Hand-over after my visit to a technical high school's robot club.

They need a line-tracing robot car: a small self-driving racer that reads a painted line and steers itself, for the Micom Car Rally. They build one car a year. The students do the work on a small lathe and mill, and can send out a few small jobs.

**Track.** Smooth black, 300 mm wide, with a 20 mm white line down the middle. It has joints between panels, ramps and crests of 10°, and right-angle corners. A cross line warns of each corner 1 m ahead. The run begins when a gate opens in front of the car.

**Speed.** 4 m/s on the straights, ramps included. The car must slow from 4 to 1.5 m/s within that warning metre and then take the corner.

**Rules.**
- Drive motors must be the prescribed RC-260RA type, in any number: 23.8 mm across, 27 mm long, 2 mm shaft, 6.15 mm boss, two M2 face holes 12 mm apart. At 9.6 V one gives 20,000 rpm free, and 15 mN m and 4 A stalled.
- Power comes from eight AA rechargeable cells, 9.6 V.
- The car may be no wider than 300 mm and no higher than 150 mm.

**Mass.** 850 g ready to run.

**Transport.** The car travels whole in a box 800 mm long inside.

**Handling.** One switch must cut all power at once. The cells must charge without leaving the car. Cars hit walls, so a student should be able to change a wheel at the trackside with a spanner.

**Electronics.** The school teaches the H8/3048 processor, and the car must use it.

**Cost.** About €400 for material and bought parts. Student labour is free, but everything bought comes out of that sum.

The designer's answer:

## What the track asks for

I work with 0.97 kg, just above my running mass estimate, and a tyre grip of 1.0, still to be tested. Each wheel then carries 2.4 N and slips at 2.4 × 0.0185 = 0.044 N m. For knocks I take five times the static load.

Slowing from 4 to 1.5 m/s in 1 m needs (16 − 2.25)/2 = 6.9 m/s². At 1.5 m/s, grip allows a radius of 1.5²/9.8 = 0.23 m.

## Pointing the wheels at the line

| Choice | Option | Result |
|---|---|---|
| Driven wheels | two | 4.9 m/s² at best: 1.4 m to slow down. Out |
| | **four** | up to 9.8 m/s² |
| Steering | four fixed wheels, driven at different speeds | scrub takes 4 × 2.4 × 0.0885 = 0.85 N m of the 0.91 N m the tyres can give. Out |
| | two steered knuckles | two kingpins, a tie rod and more bearings. Out on cost |
| | **whole front axle on one pivot** | one servo, and both motors turn with their wheels |
| Line sensors | under the front axle | no warning. Out |
| | **on an arm fixed to the steered axle** | keeping the sensors on the line points the wheels at it |

The sensor board's front edge lies 326 mm ahead of the pivot, which is 81 ms at 4 m/s. A 500°/s servo turns 41° in that time. Steering lock is ±40°, and the 0.23 m corner needs atan(177/230) = 38°. Two look-ahead sensors sit on a thin nose that ends 437 mm ahead.

## Packing between the axles

At full lock the front tyres sweep back to 92 mm behind the pivot. The cells lie flat from 98 to 149 mm, and the rear motors begin at 155 mm. That sets the 177 mm wheelbase.

## One motor and one gear pair per wheel

An 8-tooth pinion drives a 56-tooth gear, module 0.5, at 16 mm centres. The motor can clears the washer on the axle's inboard screw by 0.6 mm. The motor sits 50° up and forward, just over the bracket's front nut; at 45° it would hit it.

- Free speed is 20,000/7/60 × π × 0.037 m = 5.5 m/s.
- Stall torque at the wheel is 0.015 × 7 × 0.9 = 0.095 N m, against 0.044 N m at slip.
- Packs and wiring have an estimated 0.27 Ω. The four motors together have 0.6 Ω, so sag divides the torque by 1 + 0.27/0.6 = 1.45. At 4 m/s, 28% below free speed, each wheel still has 0.28/1.45 × 0.095 = 0.018 N m, or 3.9 N in all. A 10° ramp takes 1.7 N.
- A 9:1 ratio leaves only 1.3 N at 4 m/s and fails on the ramp.

Shorting the motors brakes the car. They hold the tyres at the grip limit down to 2.6 m/s and weaken below that. The stop works out at 0.48 + 0.28 = 0.76 m.

Each wheel runs on two 5 × 9 × 3 bearings, 48 mm apart, on a stub axle. One M3 screw at 1 N m clamps the axle's collar with about 1,700 N. Outside, one lock nut releases the wheel.

## A pivot without a kingpin

The servo hangs upside down and its horn bolts to the axle, so its own two output bearings carry the front end. A separate kingpin needs two more bearings and a taller car, as only 4.9 mm lies between axle plate and servo boss. The €400 decides against it.

The worst steering torque in running comes with one front wheel driving and the other braking at the grip limit: 2 × 2.4 × 0.095 = 0.46 N m. The servo gives 1.0 N m at stall but only 0.33 N m rated, so this must stay brief.

The servo sits in a 25 × 15 × 2 channel. A knock of 24 N at the pivot stresses it to about 7 MPa. A flat 2 mm strip with the same servo window would reach 250 MPa and yield. A knock on one wheel alone also tilts the axle with 12 × 0.095 = 1.1 N m. What that does to spline, servo bearings and the open channel has still to be worked out.

## Ramps, crests and panel joints

At a ramp's foot the skids must rise 311 × tan 10° = 55 mm on a 278 mm radius, about 11.4°. A rigid arm would lift the front wheels, so the arm hinges freely from +15° to −12.5°. It rests on skids whose soles meet a joint at 7°. The nose hangs on a 0.6 mm strip that gives way before the main skids lift.

A crest takes 88.5 × tan 5° = 7.7 mm of the 9.5 mm under the deck, so the screw heads are sunk.

## Materials and processes for one car

No tooling pays at this number. Pieces are cut from stock or printed. Hobbing, laser-cutting, printing and the bare circuit boards are sent out; the rest is lathe, mill and hand work.

| Pieces | Material | Process | What it asks of the shape |
|---|---|---|---|
| Chassis, axle beam | 3 mm polycarbonate | milled | flat; sinks and holes from one side |
| Riser, hinge blocks | polycarbonate | milled | plain blocks |
| Centre plate | phenolic laminate | milled | flat, reamed dowel holes |
| Arm | 1.5 mm phenolic laminate | routed | flat |
| Spine, motor brackets | 6063 channel and angle | sawn, milled | stock sections |
| Root fitting | 6061 aluminium | milled | reached from top, underside and side |
| Stub axles, studs | 7075 aluminium | turned | short threads |
| Pinions; wheel gears | brass; acetal | turned, hobbed | open tooth ends |
| Wheel discs, drums | ABS | turned | bearing seat true to the rim |
| Cushions, treads | foam, silicone | strip, wrapped | butt seam |
| Shelf, switch tab | 5052 sheet | laser-cut | flat |
| Nose strip | polycarbonate | cut from thin sheet | flat when free |
| Skids | PA12 | powder-printed | free form |
| Nose clamp | acetal | milled | plain block |

Carbon sheet would make a stiffer arm. The arm is held at both ends, by hinge and skids, so cheaper laminate carries its weight. Its buckling when it meets a wall end-on is not yet calculated. Mirrored motor holes let one bracket serve all four corners. The two front board posts and the two-piece guard post are aluminium; brass would add 138 mm × 0.14 g/mm = 19 g.

## Boards, power and moving wires

The H8/3048 board carries an interface board. Two driver boards each run one axle's motors. An infrared ranger over the arm root looks for gate, ramp and crest.

With every motor and the servo stalled, the packs give about 13 A: 9.6 − 13 × 0.27 = 6.1 V. The logic needs 5.7 V and just keeps running with these cells well charged, but not as they empty. So the controller measures the rail, and its software holds the motor duty back below 7 V, which also spares the servo's supply. When the tyres slip, the motors take 4 × 4 × 0.044/0.095 = 7.4 A, the servo up to 2 A and the logic 0.45 A. That leaves 9.6 − 9.85 × 0.27 = 6.9 V, so with the servo stalled the limit costs a little grip even with well-charged cells. The 0.27 Ω must be measured before the limit is set. The pack fuse is 15 A. One two-pole toggle cuts both drivers and the controller, with up to 9 A through a 10 A pole. A charging lead stays on the packs.

The sensor ribbon crosses the pivot in a slack loop. The front motor wires rise from their tabs, so they pass over the spine's walls.

## Building it and repairing it

1. Rear brackets, axles, motors and wheels go on the chassis.
2. Riser and spine follow, with the servo already in the spine.
3. The front axle is built complete, pushed onto the servo's spline and screwed from below.
4. Posts, packs, strap and fuse go in, then the boards from the bottom up.
5. The arm, with sensor board and nose on it, screws to its hinge fitting. The ranger and its shelf follow, and the wires are plugged in.

Battery, motor, log and servo plugs differ in size. Changing a pack means soldering.

## Check against the brief

| Target | Verdict |
|---|---|
| 4 m/s, also on ramps | 3.9 N available against 1.7 N; to be tested |
| 4 to 1.5 m/s in 1 m | 0.76 m calculated; to be tested |
| Right-angle corner | lock 40° against 38°; grip to be tested |
| 10° ramps and crests | arm range met: about 11.4° either way, against 15° up and 12.5° down. Under the deck's screw heads about 0.5 mm remains after an estimated 1.1 mm of sag; to be tested |
| Gate start | ranger fitted; to be tested |
| Panel joints | the soles rise about 2 mm; the club must give the joints' height |
| Width 300, height 150 mm | met with the wheels straight: 248 and 117 mm. At full lock the nose swings 286 mm to one side, 410 mm in all; if the rule counts that, arm or lock must shrink. The club must ask |
| Box 800 mm | met: 700 mm with wire loops |
| 850 g | **missed**: 621 rear body + 140 front axle + 89 arm + 4 × 26 wheels = 954 g, estimated |
| Prescribed motors, eight AA cells | met |
| H8/3048 | has its own board; to be tested |
| One switch; charging in the car | met for every board, motor and the servo; the charging lead itself stays live |
| Wheel change with a spanner | met: one nut |
| €400 | not costed; served by the missing kingpin, laminate arm, common bracket and stock sections |

The weak spots are the mass, the thin crest clearance, and the servo's spline and horn. Those two carry the front axle and are wearing parts; a trial must show how often to replace them.

The car is 954 − 850 = 104 g too heavy, or 13 g for each cell. Lighter AA cells, which hold less charge and may sag more, must save most of that. Their mass, their sag and the charge that a run takes have still to be worked out, and the model doesn't have them: its cells weigh 27 g each. Before release, the limit on motor duty must be tested with all wheels held and the cells nearly empty, to show that the logic keeps its 5.7 V, and the club must accept any mass still over 850 g.

The parts list, cells and sent-out jobs included, must be priced against the €400 before ordering.

design.py (build123d, millimetres) builds the pieces and their assembly, and ends with product, the parts list, where each made piece names the folder of its shop programs. Its other words: bodies: what moves as one, the first standing still; joins: how the copies of a body hold; joints: a tree, each at 0 in the pose drawn; holds_by: the pair that keeps a setting, or hand, or load; lifted: off the floor for this move; stops: copies that meet at the end of a range; couples: gears, screws, belts and cables; rolls: how it runs on the floor; cables: drawn only; order: each copy with the way it comes from, and how far; show: about six seconds of the product at work; along: threaded on before the wire is fixed; yearly: how many are made in a year; spec: the ratings, loads, sizes and flows of such a product; drives: what moves each axis. Part 1 of 3:

FILE: design.py
"""Four-wheel-drive line racer of the Micom Car Rally. The nose points to -x; the origin lies under the steering pivot."""
import math

from build123d import *


UP = (Align.CENTER, Align.CENTER, Align.MIN)
DOWN = (Align.CENTER, Align.CENTER, Align.MAX)
SIDES = (-1, 1)  # left, right
LEAD_IN = 0.3
M3_CLEAR, M2_CLEAR = 3.4, 2.2
DOWEL_D, DOWEL_L, DOWEL_TIGHT, DOWEL_SLIP = 2.5, 6, 0.02, 0.03  # pressed into one piece, a slip fit in the next

# Layout
WHEELBASE = 177
WHEEL_D, WHEEL_W = 37, 53
AXLE_Z = WHEEL_D / 2
CLEARANCE = 9.5
DECK_T = 3
DECK_Z = CLEARANCE + DECK_T
SINK_D, SINK_DEPTH = 6, 1.5  # the screw heads underneath are sunk
HEAD_Z = CLEARANCE + SINK_DEPTH
HALF_FRAME = 61  # to the outer faces of the motor brackets
STEER_RANGE = 40
CORNERS = [(x, side) for x in (0, WHEELBASE) for side in SIDES]
CORNER_NAMES = ["front left", "front right", "rear left", "rear right"]

# Motor bracket: stock angle 25 x 20 x 2
ANGLE_LEG, ANGLE_FOOT, ANGLE_T, BRACKET_L = 25, 20, 2, 40
FOOT_PITCH, FOOT_IN, FOOT_DOWEL_IN = 31, 14, 6
FOOT_NOTCH_W, FOOT_NOTCH_IN, NOTCH_R = 20, 4, 3  # saves weight
MOTOR_HOLE = 6.2

# Spur stage, 7:1
MODULE, PINION_TEETH, GEAR_TEETH = 0.5, 8, 56
SHIFT, BACKLASH = 0.3, 0.04
CENTRES = MODULE * (PINION_TEETH + GEAR_TEETH) / 2
RATIO = GEAR_TEETH / PINION_TEETH
MOTOR_ANGLE = 50  # up and forward of the axle
MOTOR_DX, MOTOR_DZ = CENTRES * math.cos(math.radians(MOTOR_ANGLE)), CENTRES * math.sin(math.radians(MOTOR_ANGLE))
PINION_W, PINION_AT = 4.5, 1.8
GEAR_W, GEAR_AT, GEAR_HUB_D = 3, 2.4, 23

# Motor, RC-260RA type
MOTOR_D, MOTOR_CAN, MOTOR_CAP = 23.8, 23, 4
MOTOR_BOSS_D, MOTOR_BOSS_H, MOTOR_SCREWS = 6.15, 1.6, 12
MOTOR_SHAFT_D, MOTOR_SHAFT_L, MOTOR_KNURL_D = 2, 8.5, 2.05
MOTOR_TAB_X, MOTOR_TAB_Y, MOTOR_TAB_L = 7, 5, 3
MOTOR_STALL, MOTOR_RPM, MESH_EFFICIENCY = 0.015, 20000, 0.9  # N m and free speed at 9.6 V

# Wheel; places along the axle count outward from the bracket
WHEEL_AT = 7.5
TREAD_T, CUSHION_T = 0.3, 2
TREAD_SEAM = 0.3  # it lies underneath
DRUM_D = WHEEL_D - 2 * (TREAD_T + CUSHION_T)
DRUM_BORE, DRUM_SEAT, DRUM_RECESS = DRUM_D - 3, DRUM_D - 2, 6
DISC_T, DISC_BOSS_D, DISC_BOSS_H, DISC_HOLE = 2, 12, 2, 7.8
SLIP = 0.06  # comes off each spigot
SEAT_DEPTH = DRUM_RECESS + DISC_T + 0.3  # the outer disc stops on the studs' shoulders, clear of the seat's floor
OUTER_DISC_AT = WHEEL_AT + WHEEL_W - DRUM_RECESS - DISC_T
STUD_CIRCLE, STUD_OUT = 18, 9
STUD_AF, STUD_IN, STUD_AT = 4, 6.8, WHEEL_AT + DISC_T
STUD_L = OUTER_DISC_AT - STUD_AT  # between the shoulders
M2_WASHER_T, WASHER_T = 0.3, 0.5
BEARING_BORE, BEARING_D, BEARING_W = 5, 9, 3  # MR95ZZ
BEARING_INNER, BEARING_OUTER = 6, 8  # where the two rings end
BEARING_SEAT = BEARING_D - 0.05  # a press fit in ABS
INNER_BEARING_AT, OUTER_BEARING_AT = WHEEL_AT - DISC_BOSS_H, OUTER_DISC_AT + DISC_T + DISC_BOSS_H - BEARING_W

# Stub axle, in the wheel's frame; the inner rings slide on it, so that nothing squeezes the bearings
AXLE_D, END_FLOAT = BEARING_BORE - 0.02, 0.3
AXLE_L, AXLE_THREAD_L, AXLE_WASHER_T = OUTER_BEARING_AT + BEARING_W + END_FLOAT, 6, 1
COLLAR_D, COLLAR_FLATS, COLLAR_L, COLLAR_NOSE_D = 10, 8, 5, 6.6
PILOT_L, AXLE_TAP_DEPTH = ANGLE_T - 0.2, 6.8

# Front axle
BEAM_NOSE_X, BEAM_NOSE_Y = -41, 27
PLATE_T, PLATE_HALF, PLATE_REAR, PLATE_WAIST, PLATE_NOSE_X, PLATE_NOSE_Y = 2, 28, 12, -40, -58, 21
PLATE_Z = DECK_Z + PLATE_T
HORN_H, HORN_ARM_T, HORN_HUB_D, HORN_REACH, HORN_SCREW_Y = 4.4, 3, 12, 20, 15
HORN_ACCESS = 6.5  # for the spline's screw

# Steering servo, standard size; it hangs upside down
SERVO_L, SERVO_W, SERVO_EARS, SERVO_EAR_T = 40.4, 20, 54.5, 2.5
SERVO_HOLES_X, SERVO_HOLES_Y, SERVO_HOLE = 49.5, 10, 4.4
SERVO_UP, SERVO_DOWN, SERVO_AXIS = 10, 26.7, 10.1
SERVO_BOSS_D, SERVO_BOSS_H = 13, 1.6
SPLINE_D, SPLINE_TEETH, SPLINE_H = 5.9, 25, 3.8
SERVO_MID = SERVO_L / 2 - SERVO_AXIS
SERVO_SCREWS = [(SERVO_MID + a * SERVO_HOLES_X / 2, b * SERVO_HOLES_Y / 2) for a in SIDES for b in SIDES]

# Spine: stock channel 25 x 15 x 2
SPINE_W, SPINE_H, SPINE_T, SPINE_FRONT, SPINE_REAR = 25, 15, 2, -24, 76
RISER_L, RISER_W, RISER_H, RISER_X = 18, 18, 14, 66
RISER_HOLES = [(a * 5, b * 5) for a in SIDES for b in SIDES]
RISER_DOWEL_HOLES, SPINE_DOWEL_L = [(a * 6, 0) for a in SIDES], 18
SPINE_Z = DECK_Z + RISER_H
SERVO_Z = SPINE_Z + SPINE_T + SERVO_EAR_T
SERVO_TOP = SERVO_Z + SERVO_DOWN
WINDOW_L, WINDOW_W, WINDOW_R = SERVO_L + 1.2, SERVO_W + 0.6, 1.5

# Arm hinge; the arm's own frame has its origin on the pin
HINGE_X, HINGE_Z, PIN_D, PIN_L = -33, 20, 3, 26
PIN_GRIP = 6  # the pin is pressed over this length only
ARM_SLOPE, PITCH_UP, PITCH_DOWN = 4, 15, 12.5
BLOCK_L, BLOCK_W, BLOCK_H, BLOCK_Y = 13, 19.5, 10, 8.5
BLOCK_SCREW, BLOCK_DOWEL, BLOCK_PIN_DEPTH = 10, 16, 5.5  # from the block's inner face
DOWEL_DEPTH = 4.5
PLAY, TIGHT = 0.1, 0.03  # on bought pins
TONGUE_W, TONGUE_H = 2 * BLOCK_Y - 0.2, 4
HEEL = (HINGE_Z - PLATE_Z - TONGUE_H * math.cos(math.radians(PITCH_UP - ARM_SLOPE))) / math.sin(math.radians(PITCH_UP - ARM_SLOPE))
TOE = (HINGE_Z - PLATE_Z - TONGUE_H * math.cos(math.radians(PITCH_DOWN + ARM_SLOPE))) / math.sin(math.radians(PITCH_DOWN + ARM_SLOPE))
FLANGE_W, FLANGE_T, FLANGE_FRONT, FLANGE_REAR, FLANGE_R = 56, 5, -28.5, -17.5, 3.2
FLANGE_SLOT_L, FLANGE_SLOT_W, NECK_WINDOW, NECK_WINDOW_X = 15, 7, 11, -13  # these save weight

# Arm
ARM_RISE, ARM_T, ARM_ROOT, BOARD_EDGE = 8.3, 1.5, -13, -255
ARM_TOP = ARM_RISE + ARM_T
ARM_ROOT_W, ARM_TIP_W, FORK_L, FORK_W = 63, 43, 9, 21.5
ROOT_SCREW_X, ROOT_SCREW_Y = -23, 22.5
SHELF_L, SHELF_W, SHELF_T, SHELF_X = 60, 11, 1.5, -22
SLOPE_L, SLOPE_W, SLOPE_H, SLOPE_X, SLOPE_LUGS = 29.5, 16, 11, -18, 37
LENS_D, LENS_PITCH, HOOD_L, HOOD_W, SLOPE_PIN_PITCH = 6, 19, 2, 10.5, 18
TAPE_T, ARM_TAPE = 0.2, (-164, -113)

# Sensor board; places count from the middle of its rear edge
PCB_T, PCB_HOLE = 1.6, 3.2
SENSOR_L, SENSOR_W = 140, 38
SENSOR_SCREW_X, SENSOR_SCREW_Y = -4.3, 15.7
SPARE_HOLES = [(SENSOR_SCREW_X, side * (25 + 5 * k)) for side in SIDES for k in range(9)]
SPARE_D = 3
SENSOR_SOCKET = (-5.5, 0, 270)
NOSE_PADS = [(-26, -10), (-26, -7), (-26, 7), (-26, 10), (-20, -1.5), (-20, 1.5)]
SKID_X, SKID_Y, SKID_R, SKID_W, SKID_TOP, SKID_SLOT = -35, 67, 4.5, 14, 1.5, 1.7
SKI_ANGLE, SKI_L, SKI_R, SKI_W = 7, 16, 1.5, 6  # every sole meets a joint in the track at this angle
CLAMP_L, CLAMP_W, CLAMP_H, CLAMP_X = 12, 18, 6, -37
PATCH_L, PATCH_W, PATCH_X = 9, 10, -26
CLAMP_SCREWS = [(-34.5, side * 3) for side in SIDES]

# Nose
CARRIER_W, CARRIER_FOOT, CARRIER_L, CARRIER_R = 16, 13, 76, 10
CARRIER_T = 0.6  # at a ramp the strip gives way before the arm's skids lift
CARRIER_X = CLAMP_X + CLAMP_L / 2
CARRIER_PRELOAD = ARM_SLOPE  # the free strip is flat and points so far below its fitted line; the nose presses on the track with 0.07 N
NOSE_L, NOSE_W, NOSE_TIP = 92, 14, -104  # from the carrier's bend
NOSE_WIRE_PADS = [(21, -4.2), (21, -1.4), (15, -1.4), (15, 1.4), (21, 1.4), (21, 4.2)]
NOSE_SKID_W = 1.4
WRAP_FROM, WRAP_L, WRAP_ROOM = -80, 68, 1.2

# Chassis and cells
CHASSIS_HALF = [(54, 11), (86, 43), (153, 43), (WHEELBASE - BRACKET_L / 2, HALF_FRAME), (WHEELBASE + BRACKET_L / 2, HALF_FRAME), (201, 39), (218, 39)]
PACK_L, PACK_W, PACK_T, PACK_X, PACK_Y, PACK_TAB_Y = 51, 57.2, 14.6, 98, 31.6, 21  # four AA cells side by side
PACK_TAG = (3, 0.4, 4)
STOP_POST, STOP_OFF = 5, 3.3  # a post before and behind each pack takes a knock
FUSE_X, FUSE_PITCH, FUSE_BLADE, FUSE_GRIP = 79.5, 8.1, (0.8, 2.8, 7.5), 0.04  # a mini blade fuse
HOLDER_L, HOLDER_W, HOLDER_H, HOLDER_LUG = 6.7, 16, 9, 3
STRAP_X, STRAP_W, STRAP_T = 126, 25, 0.8

# Posts
POST_AF, POST_STUD, STACK_STUD, POST_DEPTH = 5.5, 6, 8, 10
BASE_POST, TAIL_POST, STACK_POST, SHORT_POST, GUARD_POST = 38, 40, 22, 15, 40

# Boards; places count from the middle of each front edge. A socket is x, y and the angle of its row
BOARD_Z = DECK_Z + BASE_POST
CPU_X, CPU_L, CPU_W = 76, 62, 74
CPU_HOLES = [(4.5, -30), (4.5, 30), (45, 0)]
CPU_LOG_SOCKET, CPU_POWER_SOCKET = (4.5, 19, 90), (40, -27, 0)
TAN_X, TAN_L, TAN_W = 89, 46, 70
TAN_Z = BOARD_Z + PCB_T + SHORT_POST
TAN_HOLES = [(42, -30), (42, 30), (16, 30)]
TAN_SOCKETS = [(12.5, 2, 0), (6, 19.5, 90), (39, 14, 90)]  # sensors, upper driver, lower driver
TAN_LOG_SOCKET, TAN_SLOPE_SOCKET = (36, -4, 90), (27, -29, 0)
STACKER_X, STACKER_ROWS, STACKER_H = 112.5, 13, 8.5
DRIVER_L, DRIVER_W, DRIVER_T = 61, 79, 2
DRIVER_HOLE_X, DRIVER_HOLE_Y, DRIVER_STEP = 16, 33, 27.5  # the upper board lies one step behind the lower
DRIVER_HOLES = [(DRIVER_HOLE_X + k * DRIVER_STEP, side * DRIVER_HOLE_Y) for k in (0, 1) for side in SIDES] + [(DRIVER_HOLE_X, 0)]
LOWER_X = 141
UPPER_X, UPPER_Z = LOWER_X + DRIVER_STEP, BOARD_Z + DRIVER_T + STACK_POST
DRIVER_RIBBON, DRIVER_SERVO, DRIVER_POWER = (6, 19, 90), (6, 34.5, 0), (27, -33.5, 0)
DRIVER_MOTORS = [(56, side * 4.8, 90) for side in SIDES]

# Switch
TAB_L, TAB_W, TAB_T, TAB_MID, TAB_ANGLE = 32, 17, 1.5, (12, 3), -60
SWITCH_AT, SWITCH_HOLE = (18.5, 3), 6.2
SWITCH_L, SWITCH_W, SWITCH_H, SWITCH_BUSH, SWITCH_TERMINAL, SWITCH_PITCH = 13.2, 12.2, 9.7, 9, 4.2, 4.7

# Plugs: length, width, height of the socket, height when mated, ways, pitch
PIN_PITCH, RIBBON_PITCH = 2.54, 1.27
RIBBON_PLUG = (20.3, 8.9, 7.5, 11.5)
RIBBON_EXIT = 9
POWER_PLUG = (8.6, 8.5, 10.9, 16.5, 2, 3.96)  # JST VH, for the motors
SUPPLY_PLUG = (12.5, 8.5, 10.9, 16.5, 3, 3.96)  # JST VH without its middle pin, for the battery only
POWER_PIN, POWER_PIN_HOLE, PIN_BEND = 1.1, 1.7, 2
SMALL_PLUG = (9.9, 5.8, 6, 9, 3, 2.5)  # JST XH, for the servo
LOG_PLUG = (7.4, 5.8, 6, 9, 2, 2.5)  # JST XH
SLOPE_PLUG = (12, 6.5, 11, 16, 3, 2.5)
INLINE_L, INLINE_W, INLINE_AT = 26, 8, (103, 40, 72.5)
BATTERY_PLUG, BATTERY_PLUG_AT = (13, 8, 20), (187, -55, 27.5)
CHARGE_PLUG, CHARGE_PLUG_AT = (12, 9, 7), (151, -90, 23.5)
LEAD_D, LEAD_PITCH, LEAD_TAPE_L, LEAD_TAPE_AT, LEAD_TAPE_ANGLE = 1.3, 1.35, 7, (44, -3.5, 62.5), -20  # the servo's lead

ARM = Pos(HINGE_X, 0, HINGE_Z) * Rot(0, -ARM_SLOPE, 0)
SENSOR = ARM * Pos(BOARD_EDGE, 0, ARM_RISE)  # on the board's top face
CARRIER = SENSOR * Pos(CARRIER_X, 0, 0)
NOSE = CARRIER * Pos(-CARRIER_FOOT, 0, CARRIER_R + CARRIER_T) * Rot(0, ARM_SLOPE, 0) * Pos(0, 0, -CARRIER_R - CARRIER_T)
SERVO = Pos(0, 0, SERVO_Z) * Rot(0, 180, 0)
CPU, TAN = Pos(CPU_X, 0, BOARD_Z), Pos(TAN_X, 0, TAN_Z)
LOWER, UPPER = Pos(LOWER_X, 0, BOARD_Z), Pos(UPPER_X, 0, UPPER_Z)
TAB = TAN * Pos(*TAN_HOLES[0], PCB_T) * Rot(0, 0, TAB_ANGLE)
SWITCH = TAB * Pos(*SWITCH_AT)
FLIP = Rot(180, 0, 0)
SKID = SENSOR * Pos(SKID_X, 0, 0)

STUDS = [(STUD_CIRCLE / 2 * a, STUD_CIRCLE / 2 * b) for a, b in ((1, 0), (0, 1), (-1, 0), (0, -1))]
FEET = [(x + a * FOOT_PITCH / 2, side * (HALF_FRAME - FOOT_IN)) for x, side in CORNERS for a in SIDES]
FOOT_DOWELS = [(x, math.copysign(HALF_FRAME - FOOT_DOWEL_IN, y)) for x, y in FEET]
BASE_POSTS = [(CPU_X + x, y) for x, y in CPU_HOLES] + [(LOWER_X + x, y) for x, y in DRIVER_HOLES[2:]]
TAIL_POSTS = [(UPPER_X + x, y) for x, y in DRIVER_HOLES[2:4]]
GUARD_AT = (LOWER_X + DRIVER_HOLE_X, -DRIVER_HOLE_Y)
RISER_BOLTS = [(RISER_X + x, y) for x, y in RISER_HOLES]
SPINE_DOWELS = [(RISER_X + x, y) for x, y in RISER_DOWEL_HOLES]
PACK_STOPS = [(x, side * PACK_Y) for x in (PACK_X - STOP_OFF, PACK_X + PACK_L + STOP_OFF) for side in SIDES]
HORN_SCREWS = [(0, side * HORN_SCREW_Y) for side in SIDES]
BLOCK_SCREWS = [(HINGE_X, side * (BLOCK_Y + BLOCK_SCREW)) for side in SIDES]
BLOCK_DOWELS = [(HINGE_X, side * (BLOCK_Y + BLOCK_DOWEL)) for side in SIDES]
CHASSIS_SCREWS = FEET[4:] + BASE_POSTS + TAIL_POSTS + RISER_BOLTS + PACK_STOPS
CHASSIS_DOWELS, BEAM_DOWELS = FOOT_DOWELS[4:] + SPINE_DOWELS, FOOT_DOWELS[:4]
BEAM_SCREWS = FEET[:4] + HORN_SCREWS + BLOCK_SCREWS
ROOT_SCREWS = [(ROOT_SCREW_X, k * ROOT_SCREW_Y) for k in (-1, 0, 1)]
SENSOR_SCREWS = [(SENSOR_SCREW_X, side * SENSOR_SCREW_Y) for side in SIDES]
CPU_STACK_HOLES = [(TAN_X - CPU_X + x, y) for x, y in TAN_HOLES]


def corner(x, side):
    """A wheel's frame: origin where the axle leaves the bracket, y up, z outward."""
    return Plane((x, side * HALF_FRAME, AXLE_Z), x_dir=(-side, 0, 0), z_dir=(0, side, 0)).location


def motor_place(x, side):
    return corner(x, side) * Pos(side * MOTOR_DX, MOTOR_DZ, -ANGLE_T)


def mesh_angle(side):
    """The way from the axle to the motor, in the wheel's frame."""
    return 90 - side * (90 - MOTOR_ANGLE)


def wheel_place(x, side):
    """Turned so that a tooth of the gear points at the pinion."""
    return corner(x, side) * Rot(0, 0, mesh_angle(side) + side * 3 * 360 / GEAR_TEETH)


def socket_place(board, thickness, spot):
    return board * Pos(spot[0], spot[1], thickness) * Rot(0, 0, spot[2])


def side_entry(place, plug, back):
    """A socket that lies on its back, with its mouth to the place's -y."""
    return place * Pos(0, back, plug[1] / 2) * Rot(90, 0, 0)


def both_sides(half):
    return [(x, -y) for x, y in half] + half[::-1]


def arm_half_width(x):
    return (ARM_TIP_W + (ARM_ROOT_W - ARM_TIP_W) * (x - BOARD_EDGE) / (ARM_ROOT - BOARD_EDGE)) / 2


def gear_outline(teeth, shift):
    """Involute teeth of 20 degrees; the first lies on +x."""
    pressure, pitch = math.radians(20), MODULE * teeth / 2
    base, tip, root = pitch * math.cos(pressure), pitch + MODULE * (1 + shift), pitch - MODULE * (1.25 - shift)
    thick = MODULE * (math.pi / 2 + 2 * shift * math.tan(pressure)) - BACKLASH

    def flank(r, tooth, hand):
        roll = math.acos(min(base / r, 1))
        a = 2 * math.pi * tooth / teeth + hand * (thick / 2 / pitch + math.tan(pressure) - pressure - math.tan(roll) + roll)
        return r * math.cos(a), r * math.sin(a)

    radii = (max(base, root), (max(base, root) + tip) / 2, tip)
    with BuildSketch(mode=Mode.PRIVATE) as outline:
        with BuildLine():
            for k in range(teeth):
                for hand in SIDES:
                    ThreePointArc(*[flank(r, k, hand) for r in radii])
                    if root < base:
                        Line(flank(root, k, hand), flank(base, k, hand))
                Line(flank(tip, k, -1), flank(tip, k, 1))
                Line(flank(root, k, 1), flank(root, k + 1, -1))
        make_face()
    return outline.sketch


def ski_outline(height):
    """Side view of a runner that stands on the floor. Origin on the floor under its tip."""
    with BuildSketch(mode=Mode.PRIVATE) as outline:
        with BuildLine():
            heel = CenterArc((SKI_L, SKI_R), SKI_R, 270 - SKI_ANGLE, 90 + SKI_ANGLE)
            sole = PolarLine(heel @ 0, (heel @ 0).X / math.cos(math.radians(SKI_ANGLE)), 180 - SKI_ANGLE)
            Polyline(sole @ 1, (0, height), (SKI_L + SKI_R, height), heel @ 1)
        make_face()
        fillet(outline.vertices().group_by(Axis.X)[0].sort_by(Axis.Y)[0], SKI_R)
    return outline.sketch


def turned(profile):
    """A round piece from its half section, as (radius, z)."""
    with BuildPart() as part:
        with BuildSketch(Plane.XZ):
            Polygon(*profile, align=None)
        revolve(axis=Axis.Z)
    return part.part


def ring(outside, inside, length):
    with BuildPart() as part:
        with BuildSketch():
            Circle(outside / 2)
            Circle(inside / 2, mode=Mode.SUBTRACT)
        extrude(amount=length)
    return part.part


# Frame

def make_chassis():
    with BuildPart() as chassis:
        with BuildSketch() as outline:
            Polygon(*both_sides(CHASSIS_HALF), align=None)
            fillet(outline.vertices(), 3)
        extrude(amount=DECK_T)
        with Locations(*CHASSIS_DOWELS):
            Hole((DOWEL_D + DOWEL_SLIP) / 2)
        with Locations(*[Pos(x, y) * FLIP for x, y in CHASSIS_SCREWS]):
            CounterBoreHole(M3_CLEAR / 2, SINK_D / 2, SINK_DEPTH)
    return chassis.part


def make_riser():
    with BuildPart() as riser:
        with BuildSketch():
            RectangleRounded(RISER_L, RISER_W, 2)
            with Locations(*RISER_HOLES):
                Circle(M3_CLEAR / 2, mode=Mode.SUBTRACT)
        extrude(amount=RISER_H)
        with Locations(*RISER_DOWEL_HOLES):
            Hole((DOWEL_D + DOWEL_SLIP) / 2)
    return riser.part


def make_spine():
    with BuildPart() as spine:
        with BuildSketch(Plane.YZ.offset(SPINE_FRONT)):
            Rectangle(SPINE_W, SPINE_H, align=(Align.CENTER, Align.MIN))
            with Locations((0, SPINE_T)):
                Rectangle(SPINE_W - 2 * SPINE_T, SPINE_H, align=(Align.CENTER, Align.MIN), mode=Mode.SUBTRACT)
        extrude(amount=SPINE_REAR - SPINE_FRONT)
        with BuildSketch():
            with Locations((SERVO_MID, 0)):
                RectangleRounded(WINDOW_L, WINDOW_W, WINDOW_R)  # takes a standard servo's case
            with Locations(*SERVO_SCREWS, *RISER_BOLTS):
                Circle(M3_CLEAR / 2)
            with Locations(*SPINE_DOWELS):
                Circle((DOWEL_D - DOWEL_TIGHT) / 2)
        extrude(amount=SPINE_T, mode=Mode.SUBTRACT)
    return spine.part


def make_axle_beam():
    with BuildPart() as beam:
        with BuildSketch() as outline:
            Polygon(*both_sides([(BEAM_NOSE_X, BEAM_NOSE_Y), (-BRACKET_L / 2, HALF_FRAME), (BRACKET_L / 2, HALF_FRAME)]), align=None)
            fillet(outline.vertices(), 3)
            Circle(HORN_ACCESS / 2, mode=Mode.SUBTRACT)
        extrude(amount=DECK_T)
        with Locations(*BEAM_DOWELS):
            Hole((DOWEL_D + DOWEL_SLIP) / 2)
        with Locations(*[Pos(x, y) * FLIP for x, y in BEAM_SCREWS]):
            CounterBoreHole(M3_CLEAR / 2, SINK_D / 2, SINK_DEPTH)
    return beam.part


def make_centre_plate():
    with BuildPart() as plate:
        with BuildSketch() as outline:
            Polygon(*both_sides([(PLATE_NOSE_X, PLATE_NOSE_Y), (PLATE_WAIST, PLATE_HALF), (PLATE_REAR, PLATE_HALF)]), align=None)
            fillet(outline.vertices(), 3)
        extrude(amount=PLATE_T)
        Hole(HORN_ACCESS / 2)
        with Locations(*HORN_SCREWS, *BLOCK_SCREWS):
            Hole(M3_CLEAR / 2)
        with Locations(*BLOCK_DOWELS):
            Hole((DOWEL_D - DOWEL_TIGHT) / 2)  # the dowel is shut in between beam and block
    return plate.part


def make_switch_tab():
    with BuildPart() as tab:
        with BuildSketch():
            with Locations(TAB_MID):
                RectangleRounded(TAB_L, TAB_W, 2)
            Circle(M3_CLEAR / 2, mode=Mode.SUBTRACT)
            with Locations(SWITCH_AT):
                Circle(SWITCH_HOLE / 2, mode=Mode.SUBTRACT)  # for the switch's M6 bush
        extrude(amount=TAB_T)
    return tab.part


# Wheel drives

def make_motor_bracket():
    """Origin on the heel; the foot points to +y. The motor holes are mirrored, so that it serves both sides."""
    with BuildPart() as bracket:
        with BuildSketch(Plane.YZ):
            Rectangle(ANGLE_FOOT, ANGLE_T, align=Align.MIN)
            Rectangle(ANGLE_T, ANGLE_LEG, align=Align.MIN)
        extrude(amount=BRACKET_L / 2, both=True)
        with BuildSketch(Plane.XZ):
            with Locations((0, AXLE_Z - DECK_Z)):
                Circle(BEARING_BORE / 2)  # centres the axle's pilot
                with Locations(*[(side * MOTOR_DX, MOTOR_DZ) for side in SIDES]):
                    Circle(MOTOR_HOLE / 2)  # centres the motor's boss
                    with GridLocations(MOTOR_SCREWS, 0, 2, 1):
                        Circle(M2_CLEAR / 2)
        extrude(amount=-ANGLE_T, mode=Mode.SUBTRACT)
        with Locations(*[(side * FOOT_PITCH / 2, FOOT_IN) for side in SIDES]):
            Hole(M3_CLEAR / 2)
        with Locations(*[(side * FOOT_PITCH / 2, FOOT_DOWEL_IN) for side in SIDES]):
            Hole((DOWEL_D - DOWEL_TIGHT) / 2)
        with BuildSketch():
            with Locations((0, FOOT_NOTCH_IN)):
                RectangleRounded(FOOT_NOTCH_W, ANGLE_FOOT, NOTCH_R, align=(Align.CENTER, Align.MIN))
        extrude(amount=ANGLE_T, mode=Mode.SUBTRACT)
    return bracket.part


def make_axle():
    """A screw draws its collar against the bracket with 1 N m; the wheel nut seats on the journal's end with 0.5 N m. The M3 runs out, with no relief."""
    r, collar, nose, end, c = AXLE_D / 2, COLLAR_D / 2, COLLAR_NOSE_D / 2, AXLE_L + AXLE_THREAD_L, LEAD_IN
    with BuildPart() as axle:
        with BuildSketch(Plane.XZ):
            Polygon((0, -PILOT_L), (r - c, -PILOT_L), (r, c - PILOT_L), (r, 0), (collar, 0), (collar, COLLAR_L), (nose, COLLAR_L), (nose, INNER_BEARING_AT), (r, INNER_BEARING_AT),
                    (r, AXLE_L - c), (r - c, AXLE_L), (1.5, AXLE_L), (1.5, end - c), (1.5 - c, end), (0, end), align=None)  # journal for MR95 bearings
        revolve(axis=Axis.Z)
        with PolarLocations(COLLAR_FLATS / 2, 2):
            Box(COLLAR_D, COLLAR_D, COLLAR_L, align=(Align.MIN, Align.CENTER, Align.MIN), mode=Mode.SUBTRACT)  # flats for an 8 spanner
        with Locations(Pos(0, 0, -PILOT_L) * FLIP):
            Hole(1.5, AXLE_TAP_DEPTH)  # M3
    return axle.part


def make_wheel_stud():
    """A hexagon pillar with M2 at both ends: each disc is clamped on a shoulder, with 0.05 N m. Origin on the inner shoulder."""
    end, c = STUD_L + STUD_OUT, LEAD_IN
    with BuildPart() as stud:
        with BuildSketch(Plane.XZ):
            Polygon((0, -STUD_IN), (1 - c, -STUD_IN), (1, c - STUD_IN), (1, end - c), (1 - c, end), (0, end), align=None)
        revolve(axis=Axis.Z)
        with BuildSketch():
            RegularPolygon(STUD_AF / 2, 6, major_radius=False)
        extrude(amount=STUD_L)
    return stud.part


def make_pinion():
    outline = gear_outline(PINION_TEETH, SHIFT)
    with BuildPart() as pinion:
        extrude(outline, amount=PINION_W, dir=(0, 0, 1))
        Hole(MOTOR_SHAFT_D / 2)  # pressed on the knurl of the motor's shaft
    return pinion.part


def make_wheel_gear():
    outline = gear_outline(GEAR_TEETH, -SHIFT)
    with BuildPart() as gear:
        extrude(outline, amount=GEAR_W, dir=(0, 0, 1))
        Cylinder(GEAR_HUB_D / 2, WHEEL_AT - GEAR_AT, align=UP)
        with Locations((0, 0, WHEEL_AT - GEAR_AT)):
            CounterSinkHole(DISC_BOSS_D / 2, DISC_BOSS_D / 2 + LEAD_IN, counter_sink_angle=90)  # centres on the disc's boss
        with Locations(*STUDS):
            Hole(1)  # M2
    return gear.part


def make_wheel_disc():
    r, boss, top, c = (DRUM_SEAT - SLIP) / 2, (DISC_BOSS_D - SLIP) / 2, DISC_T + DISC_BOSS_H, LEAD_IN
    with BuildPart() as disc:
        with BuildSketch(Plane.XZ):
            Polygon((DISC_HOLE / 2, 0), (r, 0), (r, DISC_T - c), (r - c, DISC_T), (boss, DISC_T), (boss, top - c), (boss - c, top), (BEARING_SEAT / 2 + c, top),
                    (BEARING_SEAT / 2, top - c), (BEARING_SEAT / 2, top - BEARING_W), (DISC_HOLE / 2, top - BEARING_W), align=None)  # seat for an MR95 bearing
        revolve(axis=Axis.Z)
        with Locations(*STUDS):
            Hole(M2_CLEAR / 2)
    return disc.part


def make_wheel_drum():
    r, seat, bore, outer, c = DRUM_D / 2, DRUM_SEAT / 2, DRUM_BORE / 2, WHEEL_W - SEAT_DEPTH, LEAD_IN
    return turned([(seat + c, 0), (r, 0), (r, WHEEL_W), (seat + c, WHEEL_W), (seat, WHEEL_W - c), (seat, outer), (bore, outer), (bore, DISC_T), (seat, DISC_T), (seat, c)])


def make_cushion():
    return ring(DRUM_D + 2 * CUSHION_T, DRUM_D, WHEEL_W)


def make_tread():
    """Self-adhesive silicone sheet, stuck on all round; its ends butt at +x."""
    with BuildPart() as tread:
        add(ring(WHEEL_D, WHEEL_D - 2 * TREAD_T, WHEEL_W))
        Box(WHEEL_D, TREAD_SEAM, WHEEL_W, align=Align.MIN, mode=Mode.SUBTRACT)
    return tread.part


# Arm

def make_hinge_block():
    """Origin under the middle of its inner face."""
    with BuildPart() as block:
        with BuildSketch():
            RectangleRounded(BLOCK_L, BLOCK_W, 1.5, align=(Align.CENTER, Align.MIN))
        extrude(amount=BLOCK_H)
        with Locations((0, BLOCK_SCREW)):
            Hole(M3_CLEAR / 2)
        with Locations((0, BLOCK_DOWEL)):
            Hole((DOWEL_D + PLAY) / 2, DOWEL_DEPTH)
        with Locations(Plane.XZ):
            with Locations((0, HINGE_Z - PLATE_Z)):
                CounterSinkHole((PIN_D + PLAY) / 2, (PIN_D + PLAY) / 2 + LEAD_IN, BLOCK_PIN_DEPTH, 90)  # the hinge pin turns here
    return block.part


def make_root_fitting():
    """Heel and toe of the tongue meet the centre plate at the ends of the arm's swing."""
    with BuildPart() as fitting:
        with BuildSketch(Plane.XY.offset(ARM_RISE - FLANGE_T)) as flange:
            Polygon(*both_sides([(FLANGE_FRONT, FLANGE_W / 2), (FLANGE_REAR, FLANGE_W / 2), (FLANGE_REAR, TONGUE_W / 2), (0, TONGUE_W / 2)]), align=None)
            fillet(flange.vertices().filter_by_position(Axis.X, FLANGE_FRONT, FLANGE_REAR), FLANGE_R)
            with Locations(*ROOT_SCREWS):
                Circle(1.5, mode=Mode.SUBTRACT)  # M3
            with Locations(*[(ROOT_SCREW_X, side * ROOT_SCREW_Y / 2) for side in SIDES]):
                SlotOverall(FLANGE_SLOT_L, FLANGE_SLOT_W, rotation=90, mode=Mode.SUBTRACT)
            with Locations((NECK_WINDOW_X, 0)):
                RectangleRounded(NECK_WINDOW, NECK_WINDOW, FLANGE_R, mode=Mode.SUBTRACT)
        extrude(amount=FLANGE_T)
        with Locations(((HEEL - TOE) / 2, 0, 0)):
            Box(HEEL + TOE, TONGUE_W, 2 * TONGUE_H)
        with Locations(Plane.XZ.offset(TONGUE_W / 2)):
            CounterSinkHole((PIN_D + PLAY) / 2, PIN_D / 2 + LEAD_IN, TONGUE_W - PIN_GRIP, 90)
            Hole((PIN_D - TIGHT) / 2)  # the pin is pressed in
    return fitting.part


def make_arm():
    tip = BOARD_EDGE - FORK_L
    with BuildPart() as arm:
        with BuildSketch() as outline:
            Polygon(*both_sides([(BOARD_EDGE, FORK_W / 2), (tip, FORK_W / 2), (tip, arm_half_width(tip)), (ARM_ROOT, ARM_ROOT_W / 2)]), align=None)
            fillet(outline.vertices(), 1.6)
            with Locations(*ROOT_SCREWS, *[(BOARD_EDGE + x, y) for x, y in SENSOR_SCREWS]):
                Circle(M3_CLEAR / 2, mode=Mode.SUBTRACT)
        extrude(amount=ARM_T)
    return arm.part


def make_sensor_shelf():
    with BuildPart() as shelf:
        with BuildSketch():
            with Locations((SHELF_X, 0)):
                RectangleRounded(SHELF_W, SHELF_L, 1)
            with Locations(*ROOT_SCREWS[::2]):
                Circle(M3_CLEAR / 2, mode=Mode.SUBTRACT)
        extrude(amount=SHELF_T)
    return shelf.part


def make_skid():
    """Origin in the sensor board's top face; the slot takes the board's front edge, and the runner lies under the board."""
    height = (SKID * Pos(-SKID_R, 0, 0)).position.Z
    floor = Pos(-SKID_R, 0, 0) * Rot(0, ARM_SLOPE, 0) * Pos(0, 0, -height)
    runner = ski_outline(height)
    with BuildPart() as skid:
        with BuildSketch(Plane.XZ) as side:
            with Locations((0, SKID_TOP)):
                Rectangle(2 * SKID_R, SKID_TOP + SKID_R, align=(Align.CENTER, Align.MAX))
            fillet(side.vertices(), 1.2)
        extrude(amount=SKID_W / 2, both=True)
        fillet(skid.faces().filter_by(Axis.Y).edges(), 0.8)
        with BuildSketch(Plane(floor * Plane.XZ.location)):
            add(runner)
        extrude(amount=SKI_W / 2, both=True)
        with Locations((-SENSOR_W - SKID_X, 0, -PCB_T / 2)):
            Box(SENSOR_W, SKID_W, SKID_SLOT, align=(Align.MIN, Align.CENTER, Align.CENTER), mode=Mode.SUBTRACT)
    return skid.part


def make_nose_skid():
    """One under each edge of the nose board's tip keeps the sensors off the track and shades them. Origin on the floor."""
    runner = ski_outline(NOSE.position.Z - PCB_T)
    with BuildPart() as skid:
        with BuildSketch(Plane.XZ):
            add(runner)
        extrude(amount=NOSE_SKID_W / 2, both=True)
    return skid.part


def make_nose_carrier():
    """A clear strip, drawn as the track holds it, with the nose level; it springs at a change of slope. Origin under its rear end."""
    with BuildPart() as carrier:
        with BuildSketch(Plane.XZ):
            with BuildLine():
                foot = Line((0, CARRIER_T / 2), (-CARRIER_FOOT, CARRIER_T / 2))
                bend = JernArc(foot @ 1, foot % 1, CARRIER_R + CARRIER_T / 2, -ARM_SLOPE)
                Line(bend @ 1, bend @ 1 + (bend % 1) * CARRIER_L)
            trace(line_width=CARRIER_T)
        extrude(amount=CARRIER_W / 2, both=True)
        with Locations(*[(x - CARRIER_X, y) for x, y in CLAMP_SCREWS]):
            Hole(M2_CLEAR / 2)
    return carrier.part


def make_nose_clamp():
    with BuildPart() as clamp:
        with BuildSketch():
            RectangleRounded(CLAMP_L, CLAMP_W, 1)
            with Locations(*[(x - CLAMP_X, y) for x, y in CLAMP_SCREWS]):
                Circle(1, mode=Mode.SUBTRACT)  # M2, tapped through
        extrude(amount=CLAMP_H)
    return clamp.part


# Boards, bare

def bare_board(length, width, thickness, holes):
    with BuildPart() as board:
        with BuildSketch():
            RectangleRounded(length, width, 1, align=(Align.MIN, Align.CENTER))
            for x, y in holes:
                with Locations((x, y)):
                    Circle(PCB_HOLE / 2, mode=Mode.SUBTRACT)
        extrude(amount=thickness)
    return board.part


def make_sensor_board():
    with BuildPart() as board:
        with BuildSketch():
            RectangleRounded(SENSOR_W, SENSOR_L, 1, align=(Align.MAX, Align.CENTER))
        extrude(amount=PCB_T)
        for spots, d in ((SENSOR_SCREWS, PCB_HOLE), (SPARE_HOLES, SPARE_D), (CLAMP_SCREWS, M2_CLEAR)):
            with Locations(*spots):
                Hole(d / 2)
    return board.part


def make_nose_board():
    return bare_board(NOSE_L, NOSE_W, PCB_T, [])


def pin_places(spot, plug):
    return [socket_place(Pos(), 0, spot) * at for at in GridLocations(plug[5], 0, plug[4], 1)]


def make_controller_board():
    pins = pin_places(CPU_POWER_SOCKET, SUPPLY_PLUG)
    with BuildPart() as board:
        add(bare_board(CPU_L, CPU_W, PCB_T, CPU_HOLES + CPU_STACK_HOLES))
        with Locations(*pins):
            Hole(POWER_PIN_HOLE / 2)
    return board.part


def make_interface_board():
    return bare_board(TAN_L, TAN_W, PCB_T, TAN_HOLES)


def make_driver_board():
    pins = pin_places(DRIVER_POWER, SUPPLY_PLUG) + [p for spot in DRIVER_MOTORS for p in pin_places(spot, POWER_PLUG)]
    with BuildPart() as board:
        add(bare_board(DRIVER_L, DRIVER_W, DRIVER_T, DRIVER_HOLES))
        with Locations(*pins):
            Hole(POWER_PIN_HOLE / 2)
    return board.part


# Bought units

def make_motor():
    with BuildPart() as can:
        Cylinder(MOTOR_D / 2, MOTOR_CAN, align=DOWN)
        fillet(can.edges().group_by(Axis.Z)[-1], 1.2)
        with BuildSketch(Plane.XY.offset(-5)):
            Circle(MOTOR_D / 2)
            Circle(MOTOR_D / 2 - 0.4, mode=Mode.SUBTRACT)
        extrude(amount=0.8, mode=Mode.SUBTRACT)  # edge of the flux ring
        Cylinder(MOTOR_BOSS_D / 2, MOTOR_BOSS_H, align=UP)
        Hole(MOTOR_SHAFT_D / 2 + 0.02)
        with GridLocations(MOTOR_SCREWS, 0, 2, 1):
            Hole(1, 3)
        with Locations((0, 0, -13)):
            with PolarLocations(MOTOR_D / 2, 2, 65, 100):
                Box(1.6, 1.6, 6, mode=Mode.SUBTRACT)  # lanced magnet stops
    return can.part


def make_motor_cap():
    back = -MOTOR_CAN - MOTOR_CAP
    with BuildPart() as cap:
        with Locations((0, 0, back)):
            Cylinder(MOTOR_D / 2 - 0.2, MOTOR_CAP, align=UP)
        fillet(cap.edges().group_by(Axis.Z)[0], 1)
        with Locations((0, 0, back)):
            Cylinder(4, 1.8, align=DOWN)  # rear bearing
        with Locations(*[(side * MOTOR_TAB_X, MOTOR_TAB_Y, back) for side in SIDES]):
            Box(0.5, 2, MOTOR_TAB_L, align=DOWN)
    return cap.part


def make_motor_shaft():
    with BuildPart() as shaft:
        with Locations((0, 0, MOTOR_SHAFT_L)):
            Cylinder(MOTOR_SHAFT_D / 2, MOTOR_SHAFT_L + MOTOR_CAN - 0.2, align=DOWN)
            Cylinder(MOTOR_KNURL_D / 2, MOTOR_SHAFT_L - ANGLE_T - PINION_AT, align=DOWN)  # straight knurl
        chamfer(shaft.edges().group_by(Axis.Z)[-1], 0.2)
    return shaft.part


def make_noise_capacitor():
    with BuildPart() as capacitor:
        with Locations((0, 2, 0)):
            Box(5, 4.5, 2.4)
        fillet(capacitor.edges(), 0.9)
        with Locations((0, 0.5, 0)):
            Box(2 * MOTOR_TAB_X - 0.5, 0.5, 0.5)  # its two leads
    return capacitor.part


def make_bearing_inner_ring():
    return ring(BEARING_INNER, BEARING_BORE, BEARING_W)


def make_bearing_outer_ring():
    """With its balls and shields."""
    r, shield, lip = BEARING_D / 2, BEARING_OUTER / 2, BEARING_INNER / 2 + 0.05
    return turned([(lip, 0.2), (shield, 0.2), (shield, 0), (r, 0), (r, BEARING_W), (shield, BEARING_W), (shield, BEARING_W - 0.2), (lip, BEARING_W - 0.2)])


def spline_points(play):
    return [((SPLINE_D / 2 - 0.3 * (k % 2) + play) * math.cos(k * math.pi / SPLINE_TEETH), (SPLINE_D / 2 - 0.3 * (k % 2) + play) * math.sin(k * math.pi / SPLINE_TEETH)) for k in range(2 * SPLINE_TEETH)]


def make_servo():
    with BuildPart() as case:
        with BuildSketch(Plane.XY.offset(-SERVO_DOWN)):
            with Locations((-SERVO_MID, 0)):
                RectangleRounded(SERVO_L, SERVO_W, 1)
        extrude(amount=SERVO_UP + SERVO_DOWN)
        with BuildSketch(Plane.XY.offset(5), Plane.XY.offset(-18)):
            with Locations((-SERVO_MID, 0)):
                Rectangle(SERVO_L + 1, SERVO_W + 1)
                RectangleRounded(SERVO_L - 0.5, SERVO_W - 0.5, 0.8, mode=Mode.SUBTRACT)
        extrude(amount=0.25, mode=Mode.SUBTRACT)  # seams between lid, middle and floor
        with BuildSketch():
            with Locations((-SERVO_MID, 0)):
                RectangleRounded(SERVO_EARS, SERVO_W, 1.6)
            with Locations(*[(-x, y) for x, y in SERVO_SCREWS]):
                Circle(SERVO_HOLE / 2, mode=Mode.SUBTRACT)
        extrude(amount=SERVO_EAR_T)
        with Locations((0, 0, SERVO_UP)):
            Cylinder(SERVO_BOSS_D / 2, SERVO_BOSS_H, align=UP)
        with Locations((0, 0, SERVO_UP + SERVO_BOSS_H)):
            Hole(SPLINE_D / 2 + 0.03, 8)  # seat of the output's two ball bearings
    return case.part


def make_servo_output():
    collar = SERVO_UP + SERVO_BOSS_H
    with BuildPart() as output:
        with Locations((0, 0, collar)):
            Cylinder(SPLINE_D / 2, 7.95, align=DOWN)
        with BuildSketch(Plane.XY.offset(collar)):
            Polygon(*spline_points(0), align=None)
        extrude(amount=SPLINE_H)
        with Locations((0, 0, collar + SPLINE_H)):
            Hole(1.5, 6)
    return output.part


def make_servo_horn():
    with BuildPart() as horn:
        with BuildSketch():
            SlotOverall(2 * HORN_REACH, 9, rotation=90)
            with Locations(*HORN_SCREWS):
                Circle(1.5, mode=Mode.SUBTRACT)
        extrude(amount=HORN_ARM_T)
        Cylinder(HORN_HUB_D / 2, HORN_H, align=UP)
        Hole(PCB_HOLE / 2)
        with BuildSketch(Plane.XY.offset(SERVO_Z - SERVO_UP - SERVO_BOSS_H - SPLINE_H - PLATE_Z)):
            Polygon(*[(-x, y) for x, y in spline_points(0.01)][::-1], align=None)  # 25-tooth servo spline
        extrude(amount=HORN_H, mode=Mode.SUBTRACT)
    return horn.part


def make_slope_sensor():
    """An infrared ranger that looks along the arm. It sees the flat track 690 ahead, a ramp or the start gate nearer, and nothing over a crest."""
    front = Plane.YZ.offset(-SLOPE_W / 2) * Pos(0, SLOPE_H / 2)
    with BuildPart() as sensor:
        with Locations((HOOD_L / 2, 0)):
            Box(SLOPE_W - HOOD_L, SLOPE_L, SLOPE_H, align=UP)
        with Locations((-SLOPE_W / 2, -LENS_PITCH / 2)):
            Box(HOOD_L, HOOD_W, SLOPE_H, align=(Align.MIN, Align.CENTER, Align.MIN))  # the receiver's hood
        chamfer(sensor.edges().group_by(Axis.Z)[-1], 0.5)
        with Locations(front * Pos(LENS_PITCH / 2, 0)):
            Cylinder(LENS_D / 2 + 1.5, HOOD_L, align=UP)  # the emitter's barrel
        with Locations(*[front * Pos(side * LENS_PITCH / 2, 0) for side in SIDES]):
            Cylinder(LENS_D / 2, HOOD_L, align=UP, mode=Mode.SUBTRACT)
            with Locations((0, 0, LENS_D * 0.6 + 0.5)):
                Sphere(LENS_D * 0.6)  # lenses
        with Locations(*[(SLOPE_W / 2 - 2, side * SLOPE_PIN_PITCH / 2, SLOPE_H) for side in SIDES]):
            Cylinder(0.7, 0.4, align=UP)  # heads of the two pins that close the case
        with BuildSketch(Plane.XY.offset(SLOPE_H - 8)):
            with Locations((SLOPE_W / 4, 0)):
                RectangleRounded(SLOPE_W / 2, SLOPE_LUGS + 7.5, 1.5)
                with GridLocations(0, SLOPE_LUGS, 1, 2):
                    Circle(1.3, mode=Mode.SUBTRACT)
        extrude(amount=6.5)
    return sensor.part


def make_cell_pack():
    with BuildPart() as pack:
        with BuildSketch(Plane.YZ):
            SlotOverall(PACK_W, PACK_T)
        extrude(amount=PACK_L)
        fillet(pack.faces().filter_by(Axis.X).edges(), 1)
        with GridLocations(0, 2 * PACK_TAB_Y, 1, 2):
            Box(*PACK_TAG, align=(Align.MAX, Align.CENTER, Align.CENTER))  # solder tags
    return pack.part


def make_pack_fuse():
    with BuildPart() as fuse:
        Box(3.8, 10.9, 8.8, align=UP)
        chamfer(fuse.edges().group_by(Axis.Z)[-1], 0.5)
        with GridLocations(0, FUSE_PITCH, 1, 2):
            Box(*FUSE_BLADE, align=DOWN)
    return fuse.part


def make_fuse_holder():
    with BuildPart() as holder:
        Box(HOLDER_L, HOLDER_W, HOLDER_H, align=UP)
        with Locations((0, 0, HOLDER_H)):
            with GridLocations(0, FUSE_PITCH, 1, 2):
                Box(FUSE_BLADE[0] - FUSE_GRIP, FUSE_BLADE[1], HOLDER_H - 1, align=DOWN, mode=Mode.SUBTRACT)  # spring contacts
        with Locations(*[(HOLDER_L / 2, side * FUSE_PITCH / 2, PACK_T / 2) for side in SIDES]):
            Box(HOLDER_LUG, 0.8, 2.8, align=(Align.MIN, Align.CENTER, Align.CENTER))  # solder lugs
    return holder.part


def make_pack_strap():
    """Round both packs and the chassis. Origin on the chassis' top face."""
    reach, edge = PACK_Y + (PACK_W - PACK_T) / 2, CHASSIS_HALF[2][1]
    with BuildPart() as strap:
        with BuildSketch(Plane.YZ):
            for t, mode in ((STRAP_T, Mode.ADD), (0, Mode.SUBTRACT)):
                with Locations((0, PACK_T / 2)):
                    SlotCenterToCenter(2 * reach, PACK_T + 2 * t, mode=mode)
                Polygon(*[(y, z) for z, y in both_sides([(-DECK_T - t, edge + t / 2), (-t, reach), (1, reach)])][::-1], align=None, mode=mode)
        extrude(amount=STRAP_W)
    return strap.part


def make_pack_tape():
    """Over a pack's outer cell. Origin on that cell's axis; outward is +y."""
    with BuildPart() as tape:
        with BuildSketch(Plane.YZ):
            with BuildLine():
                top = Line((-13, (PACK_T + TAPE_T) / 2), (0, (PACK_T + TAPE_T) / 2))
                JernArc(top @ 1, top % 1, (PACK_T + TAPE_T) / 2, -150)
            trace(line_width=TAPE_T)
        extrude(amount=11, both=True)
    return tape.part


def tape_section(half, drop):
    """Tape across a face that is 2 x half wide, over the ribbon and down both edges."""
    hump, lift = 6 * RIBBON_PITCH, RIBBON_PITCH + 0.1
    under = [(half, -drop), (half, 0), (hump + 2, 0), (hump, lift)]
    over = [(hump + TAPE_T / 2, lift + TAPE_T), (hump + 2 + TAPE_T / 2, TAPE_T), (half + TAPE_T, TAPE_T), (half + TAPE_T, -drop)]
    return over[::-1] + [(-y, z) for y, z in over] + [(-y, z) for y, z in under] + under[::-1]


def make_arm_tape():
    with BuildPart() as tape:
        for x in ARM_TAPE:
            with BuildSketch(Plane.YZ.offset(x)):
                Polygon(*tape_section(arm_half_width(x), ARM_T), align=None)
        loft(ruled=True)
    return tape.part


def make_servo_tape():
    with BuildPart() as tape:
        with BuildSketch(Plane.YZ.offset(-4)):
            Polygon(*tape_section(SERVO_W / 2, 8), align=None)
        extrude(amount=32, dir=(1, 0, 0))
    return tape.part


def make_board_tape():
    """Keeps the nose wires off the sensor board's tracks."""
    with BuildPart() as tape:
        Box(PATCH_L, PATCH_W, TAPE_T, align=UP)
    return tape.part


def make_nose_tape():
    """Wound round nose board, carrier and wires."""
    height = PCB_T + CARRIER_T + WRAP_ROOM
    with BuildPart() as tape:
        with BuildSketch(Plane.YZ.offset(WRAP_FROM)):
            with Locations((0, height / 2 - PCB_T)):
                RectangleRounded(CARRIER_W + 2 * TAPE_T, height + 2 * TAPE_T, 1 + TAPE_T)
                RectangleRounded(CARRIER_W, height, 1, mode=Mode.SUBTRACT)
        extrude(amount=WRAP_L)
    return tape.part

def make_lead_tape():
    """Wound round the servo's lead behind the servo."""
    with BuildPart() as tape:
        with BuildSketch(Plane.YZ):
            SlotCenterToCenter(2 * LEAD_PITCH, LEAD_D + 6 * TAPE_T)
            SlotCenterToCenter(2 * LEAD_PITCH, LEAD_D, mode=Mode.SUBTRACT)
        extrude(amount=LEAD_TAPE_L / 2, both=True)
    return tape.part


def make_toggle_switch():
    with BuildPart() as case:
        with Locations((0, 0, -0.6)):
            Box(SWITCH_L, SWITCH_W, SWITCH_H - 0.6, align=DOWN)
        with Locations((0, 0, -SWITCH_H)):
            with GridLocations(SWITCH_PITCH, SWITCH_PITCH, 3, 2):
                Box(0.8, 2, SWITCH_TERMINAL, align=DOWN)
    return case.part


def make_toggle_bush():
    with BuildPart() as bush:
        Box(SWITCH_L, SWITCH_W, 0.6, align=DOWN)
        Cylinder(3, SWITCH_BUSH, align=UP)
        chamfer(bush.edges().group_by(Axis.Z)[-1], 0.4)
        with Locations((0, 0, SWITCH_BUSH)):
            Hole(2.2, 4.3)
    return bush.part


def make_toggle_lever():
    """Origin on its pivot."""
    with BuildPart() as lever:
        Sphere(2.15)
        Cone(1, 1.35, 9.5, align=UP)
        fillet(lever.edges().group_by(Axis.Z)[-1], 1)
    return lever.part


def make_switch_nut():
    return nut(6, 8, 2)


def make_ribbon_socket():
    length, width, height, _ = RIBBON_PLUG
    with BuildPart() as socket:
        Box(length, width, height, align=UP)
        with Locations((0, 0, 2)):
            Box(length - 2.4, width - 2.4, height, align=UP, mode=Mode.SUBTRACT)
            with Locations((0, -width / 2)):
                Box(4.2, 3, height, align=UP, mode=Mode.SUBTRACT)  # keyway
    return socket.part


def make_ribbon_plug():
    length, width, height, mated = RIBBON_PLUG
    with BuildPart() as plug:
        with Locations((0, 0, 2)):
            Box(length - 2.5, width - 2.5, mated - 2, align=UP)
            with Locations((0, 1.5 - width / 2)):
                Box(3.8, 2.4, height - 2, align=UP)  # key
        chamfer(plug.edges().group_by(Axis.Z)[-1], 0.5)
        with Locations((0, 0, RIBBON_EXIT)):
            Box(10 * RIBBON_PITCH + 0.4, width, RIBBON_PITCH + 0.1, mode=Mode.SUBTRACT)
    return plug.part


def wire_socket(length, width, height, mated, ways, pitch):
    with BuildPart() as socket:
        Box(length, width, height, align=UP)
        with Locations((0, 0, 1.5)):
            Box(length - 1.2, width - 1.6, height, align=UP, mode=Mode.SUBTRACT)
            with Locations((0, width / 2)):
                Box(2.2, 2, height, align=UP, mode=Mode.SUBTRACT)  # keyway
    return socket.part


def side_socket(length, width, height, mated, ways, pitch):
    """Its two pins are bent down into the holes of the upright type."""
    with BuildPart() as socket:
        add(wire_socket(length, width, height, mated, ways, pitch))
        with GridLocations(pitch * (ways - 1), 0, 2, 1):
            Box(POWER_PIN, POWER_PIN, PIN_BEND + POWER_PIN / 2, align=DOWN)
            with Locations((0, 0, -PIN_BEND)):
                Box(POWER_PIN, width / 2 + 3, POWER_PIN, align=(Align.CENTER, Align.MAX, Align.CENTER))
    return socket.part


def wire_plug(length, width, height, mated, ways, pitch):
    with BuildPart() as plug:
        with Locations((0, 0, 1.5)):
            Box(length - 1.3, width - 1.7, mated - 1.5, align=UP)
            with Locations((0, width / 2 - 1)):
                Box(2, 1.6, height - 1.5, align=UP)  # key
        with Locations((0, 0, mated)):
            with GridLocations(pitch, 0, ways, 1):
                Hole(0.33 * pitch, 2)
    return plug.part


def make_power_socket():
    return wire_socket(*POWER_PLUG)


def make_power_side_socket():
    return side_socket(*POWER_PLUG)


def make_power_plug():
    return wire_plug(*POWER_PLUG)


def make_supply_socket():
    return wire_socket(*SUPPLY_PLUG)


def make_supply_side_socket():
    return side_socket(*SUPPLY_PLUG)


def make_supply_plug():
    return wire_plug(*SUPPLY_PLUG)


def make_log_socket():
    return wire_socket(*LOG_PLUG)


def make_log_plug():
    return wire_plug(*LOG_PLUG)


def make_small_socket():
    return wire_socket(*SMALL_PLUG)


def make_small_plug():
    return wire_plug(*SMALL_PLUG)


def make_slope_socket():
    return wire_socket(*SLOPE_PLUG)


def make_slope_plug():
    return wire_plug(*SLOPE_PLUG)


def make_stack_socket():
    with BuildPart() as socket:
        Box(2 * PIN_PITCH, STACKER_ROWS * PIN_PITCH, STACKER_H, align=UP)
        with Locations((0, 0, STACKER_H)):
            with GridLocations(PIN_PITCH, PIN_PITCH, 2, STACKER_ROWS):
                Box(0.8, 0.8, 6, align=DOWN, mode=Mode.SUBTRACT)
    return socket.part


def make_stack_header():
    with BuildPart() as header:
        Box(2 * PIN_PITCH, STACKER_ROWS * PIN_PITCH, 3, align=DOWN)
        with GridLocations(PIN_PITCH, PIN_PITCH, 2, STACKER_ROWS):
            Box(0.64, 0.64, SHORT_POST - STACKER_H + 5, align=DOWN)
    return header.part


def make_inline_plug():
    """Four ways; plug and socket are drawn mated as one"""
    with BuildPart() as plug:
        Box(INLINE_L, INLINE_W, INLINE_W)
        chamfer(plug.edges().filter_by(Axis.X), 0.8)
        with Locations((0, 0, INLINE_W / 2)):
            Box(9, 3, 1, align=UP)  # latch
        with BuildSketch(Plane.YZ):
            with GridLocations(INLINE_W * 0.4, INLINE_W * 0.4, 2, 2):
                Circle(0.85)
        extrude(amount=INLINE_L / 2, both=True, mode=Mode.SUBTRACT)
    return plug.part


def make_battery_plug():
    """With solder tabs above and below; plug and socket are drawn mated as one"""
    length, width, height = BATTERY_PLUG
    with BuildPart() as plug:
        Box(length, width, height, align=UP)
        with BuildSketch(Plane.XY.offset(height / 2)):
            Rectangle(length, width)
            Rectangle(length - 0.8, width - 0.8, mode=Mode.SUBTRACT)
        extrude(amount=0.4, mode=Mode.SUBTRACT)
        with Locations(*[(side * length / 4, 0, height / 2) for side in SIDES]):
            Box(3.5, 1.5, height + 4)
    return plug.part


def make_charge_plug():
    length, width, height = CHARGE_PLUG
    with BuildPart() as plug:
        Box(length, width, height)
        fillet(plug.edges().filter_by(Axis.X), 1)
        with BuildSketch(Plane.YZ):
            with GridLocations(width / 2, 0, 2, 1):
                Circle(1.15)
        extrude(amount=length / 2, both=True, mode=Mode.SUBTRACT)
    return plug.part


# Standard parts

def pan_screw(d, length):
    head, high = {2: (4, 1.6), 3: (5.6, 2.4)}[d]
    with BuildPart() as screw:
        Cylinder(head / 2, high, align=UP)
        fillet(screw.edges().group_by(Axis.Z)[-1], high * 0.55)
        Cylinder(d / 2, length, align=DOWN)
        chamfer(screw.edges().group_by(Axis.Z)[0], 0.12 * d)
        with Locations(*[Location((0, 0, high), (0, 0, a)) for a in (0, 90)]):
            Box(0.9 * d, 0.2 * d, high * 0.55, align=DOWN, mode=Mode.SUBTRACT)
    return screw.part


def button_screw(length):
    with BuildPart() as screw:
        with BuildSketch(Plane.XZ):
            with BuildLine():
                Polyline((1.15, 1.65), (0, 1.65), (0, -length), (1.15, -length), (1.5, 0.35 - length), (1.5, 0), (2.85, 0), (2.85, 0.25))
                RadiusArc((2.85, 0.25), (1.15, 1.65), -3)
            make_face()
        revolve(axis=Axis.Z)
        with BuildSketch(Plane.XY.offset(1.65)):
            RegularPolygon(1, 6, major_radius=False)
        extrude(amount=-1.1, mode=Mode.SUBTRACT)
    return screw.part


def cap_screw(length):
    with BuildPart() as screw:
        Cylinder(2.75, 3, align=UP)
        Cylinder(1.5, length, align=DOWN)
        chamfer(screw.edges().group_by(Axis.Z)[0] + screw.edges().group_by(Axis.Z)[-1], 0.3)
        with BuildSketch(Plane.XY.offset(3)):
            RegularPolygon(1.25, 6, major_radius=False)
        extrude(amount=-1.3, mode=Mode.SUBTRACT)
    return screw.part
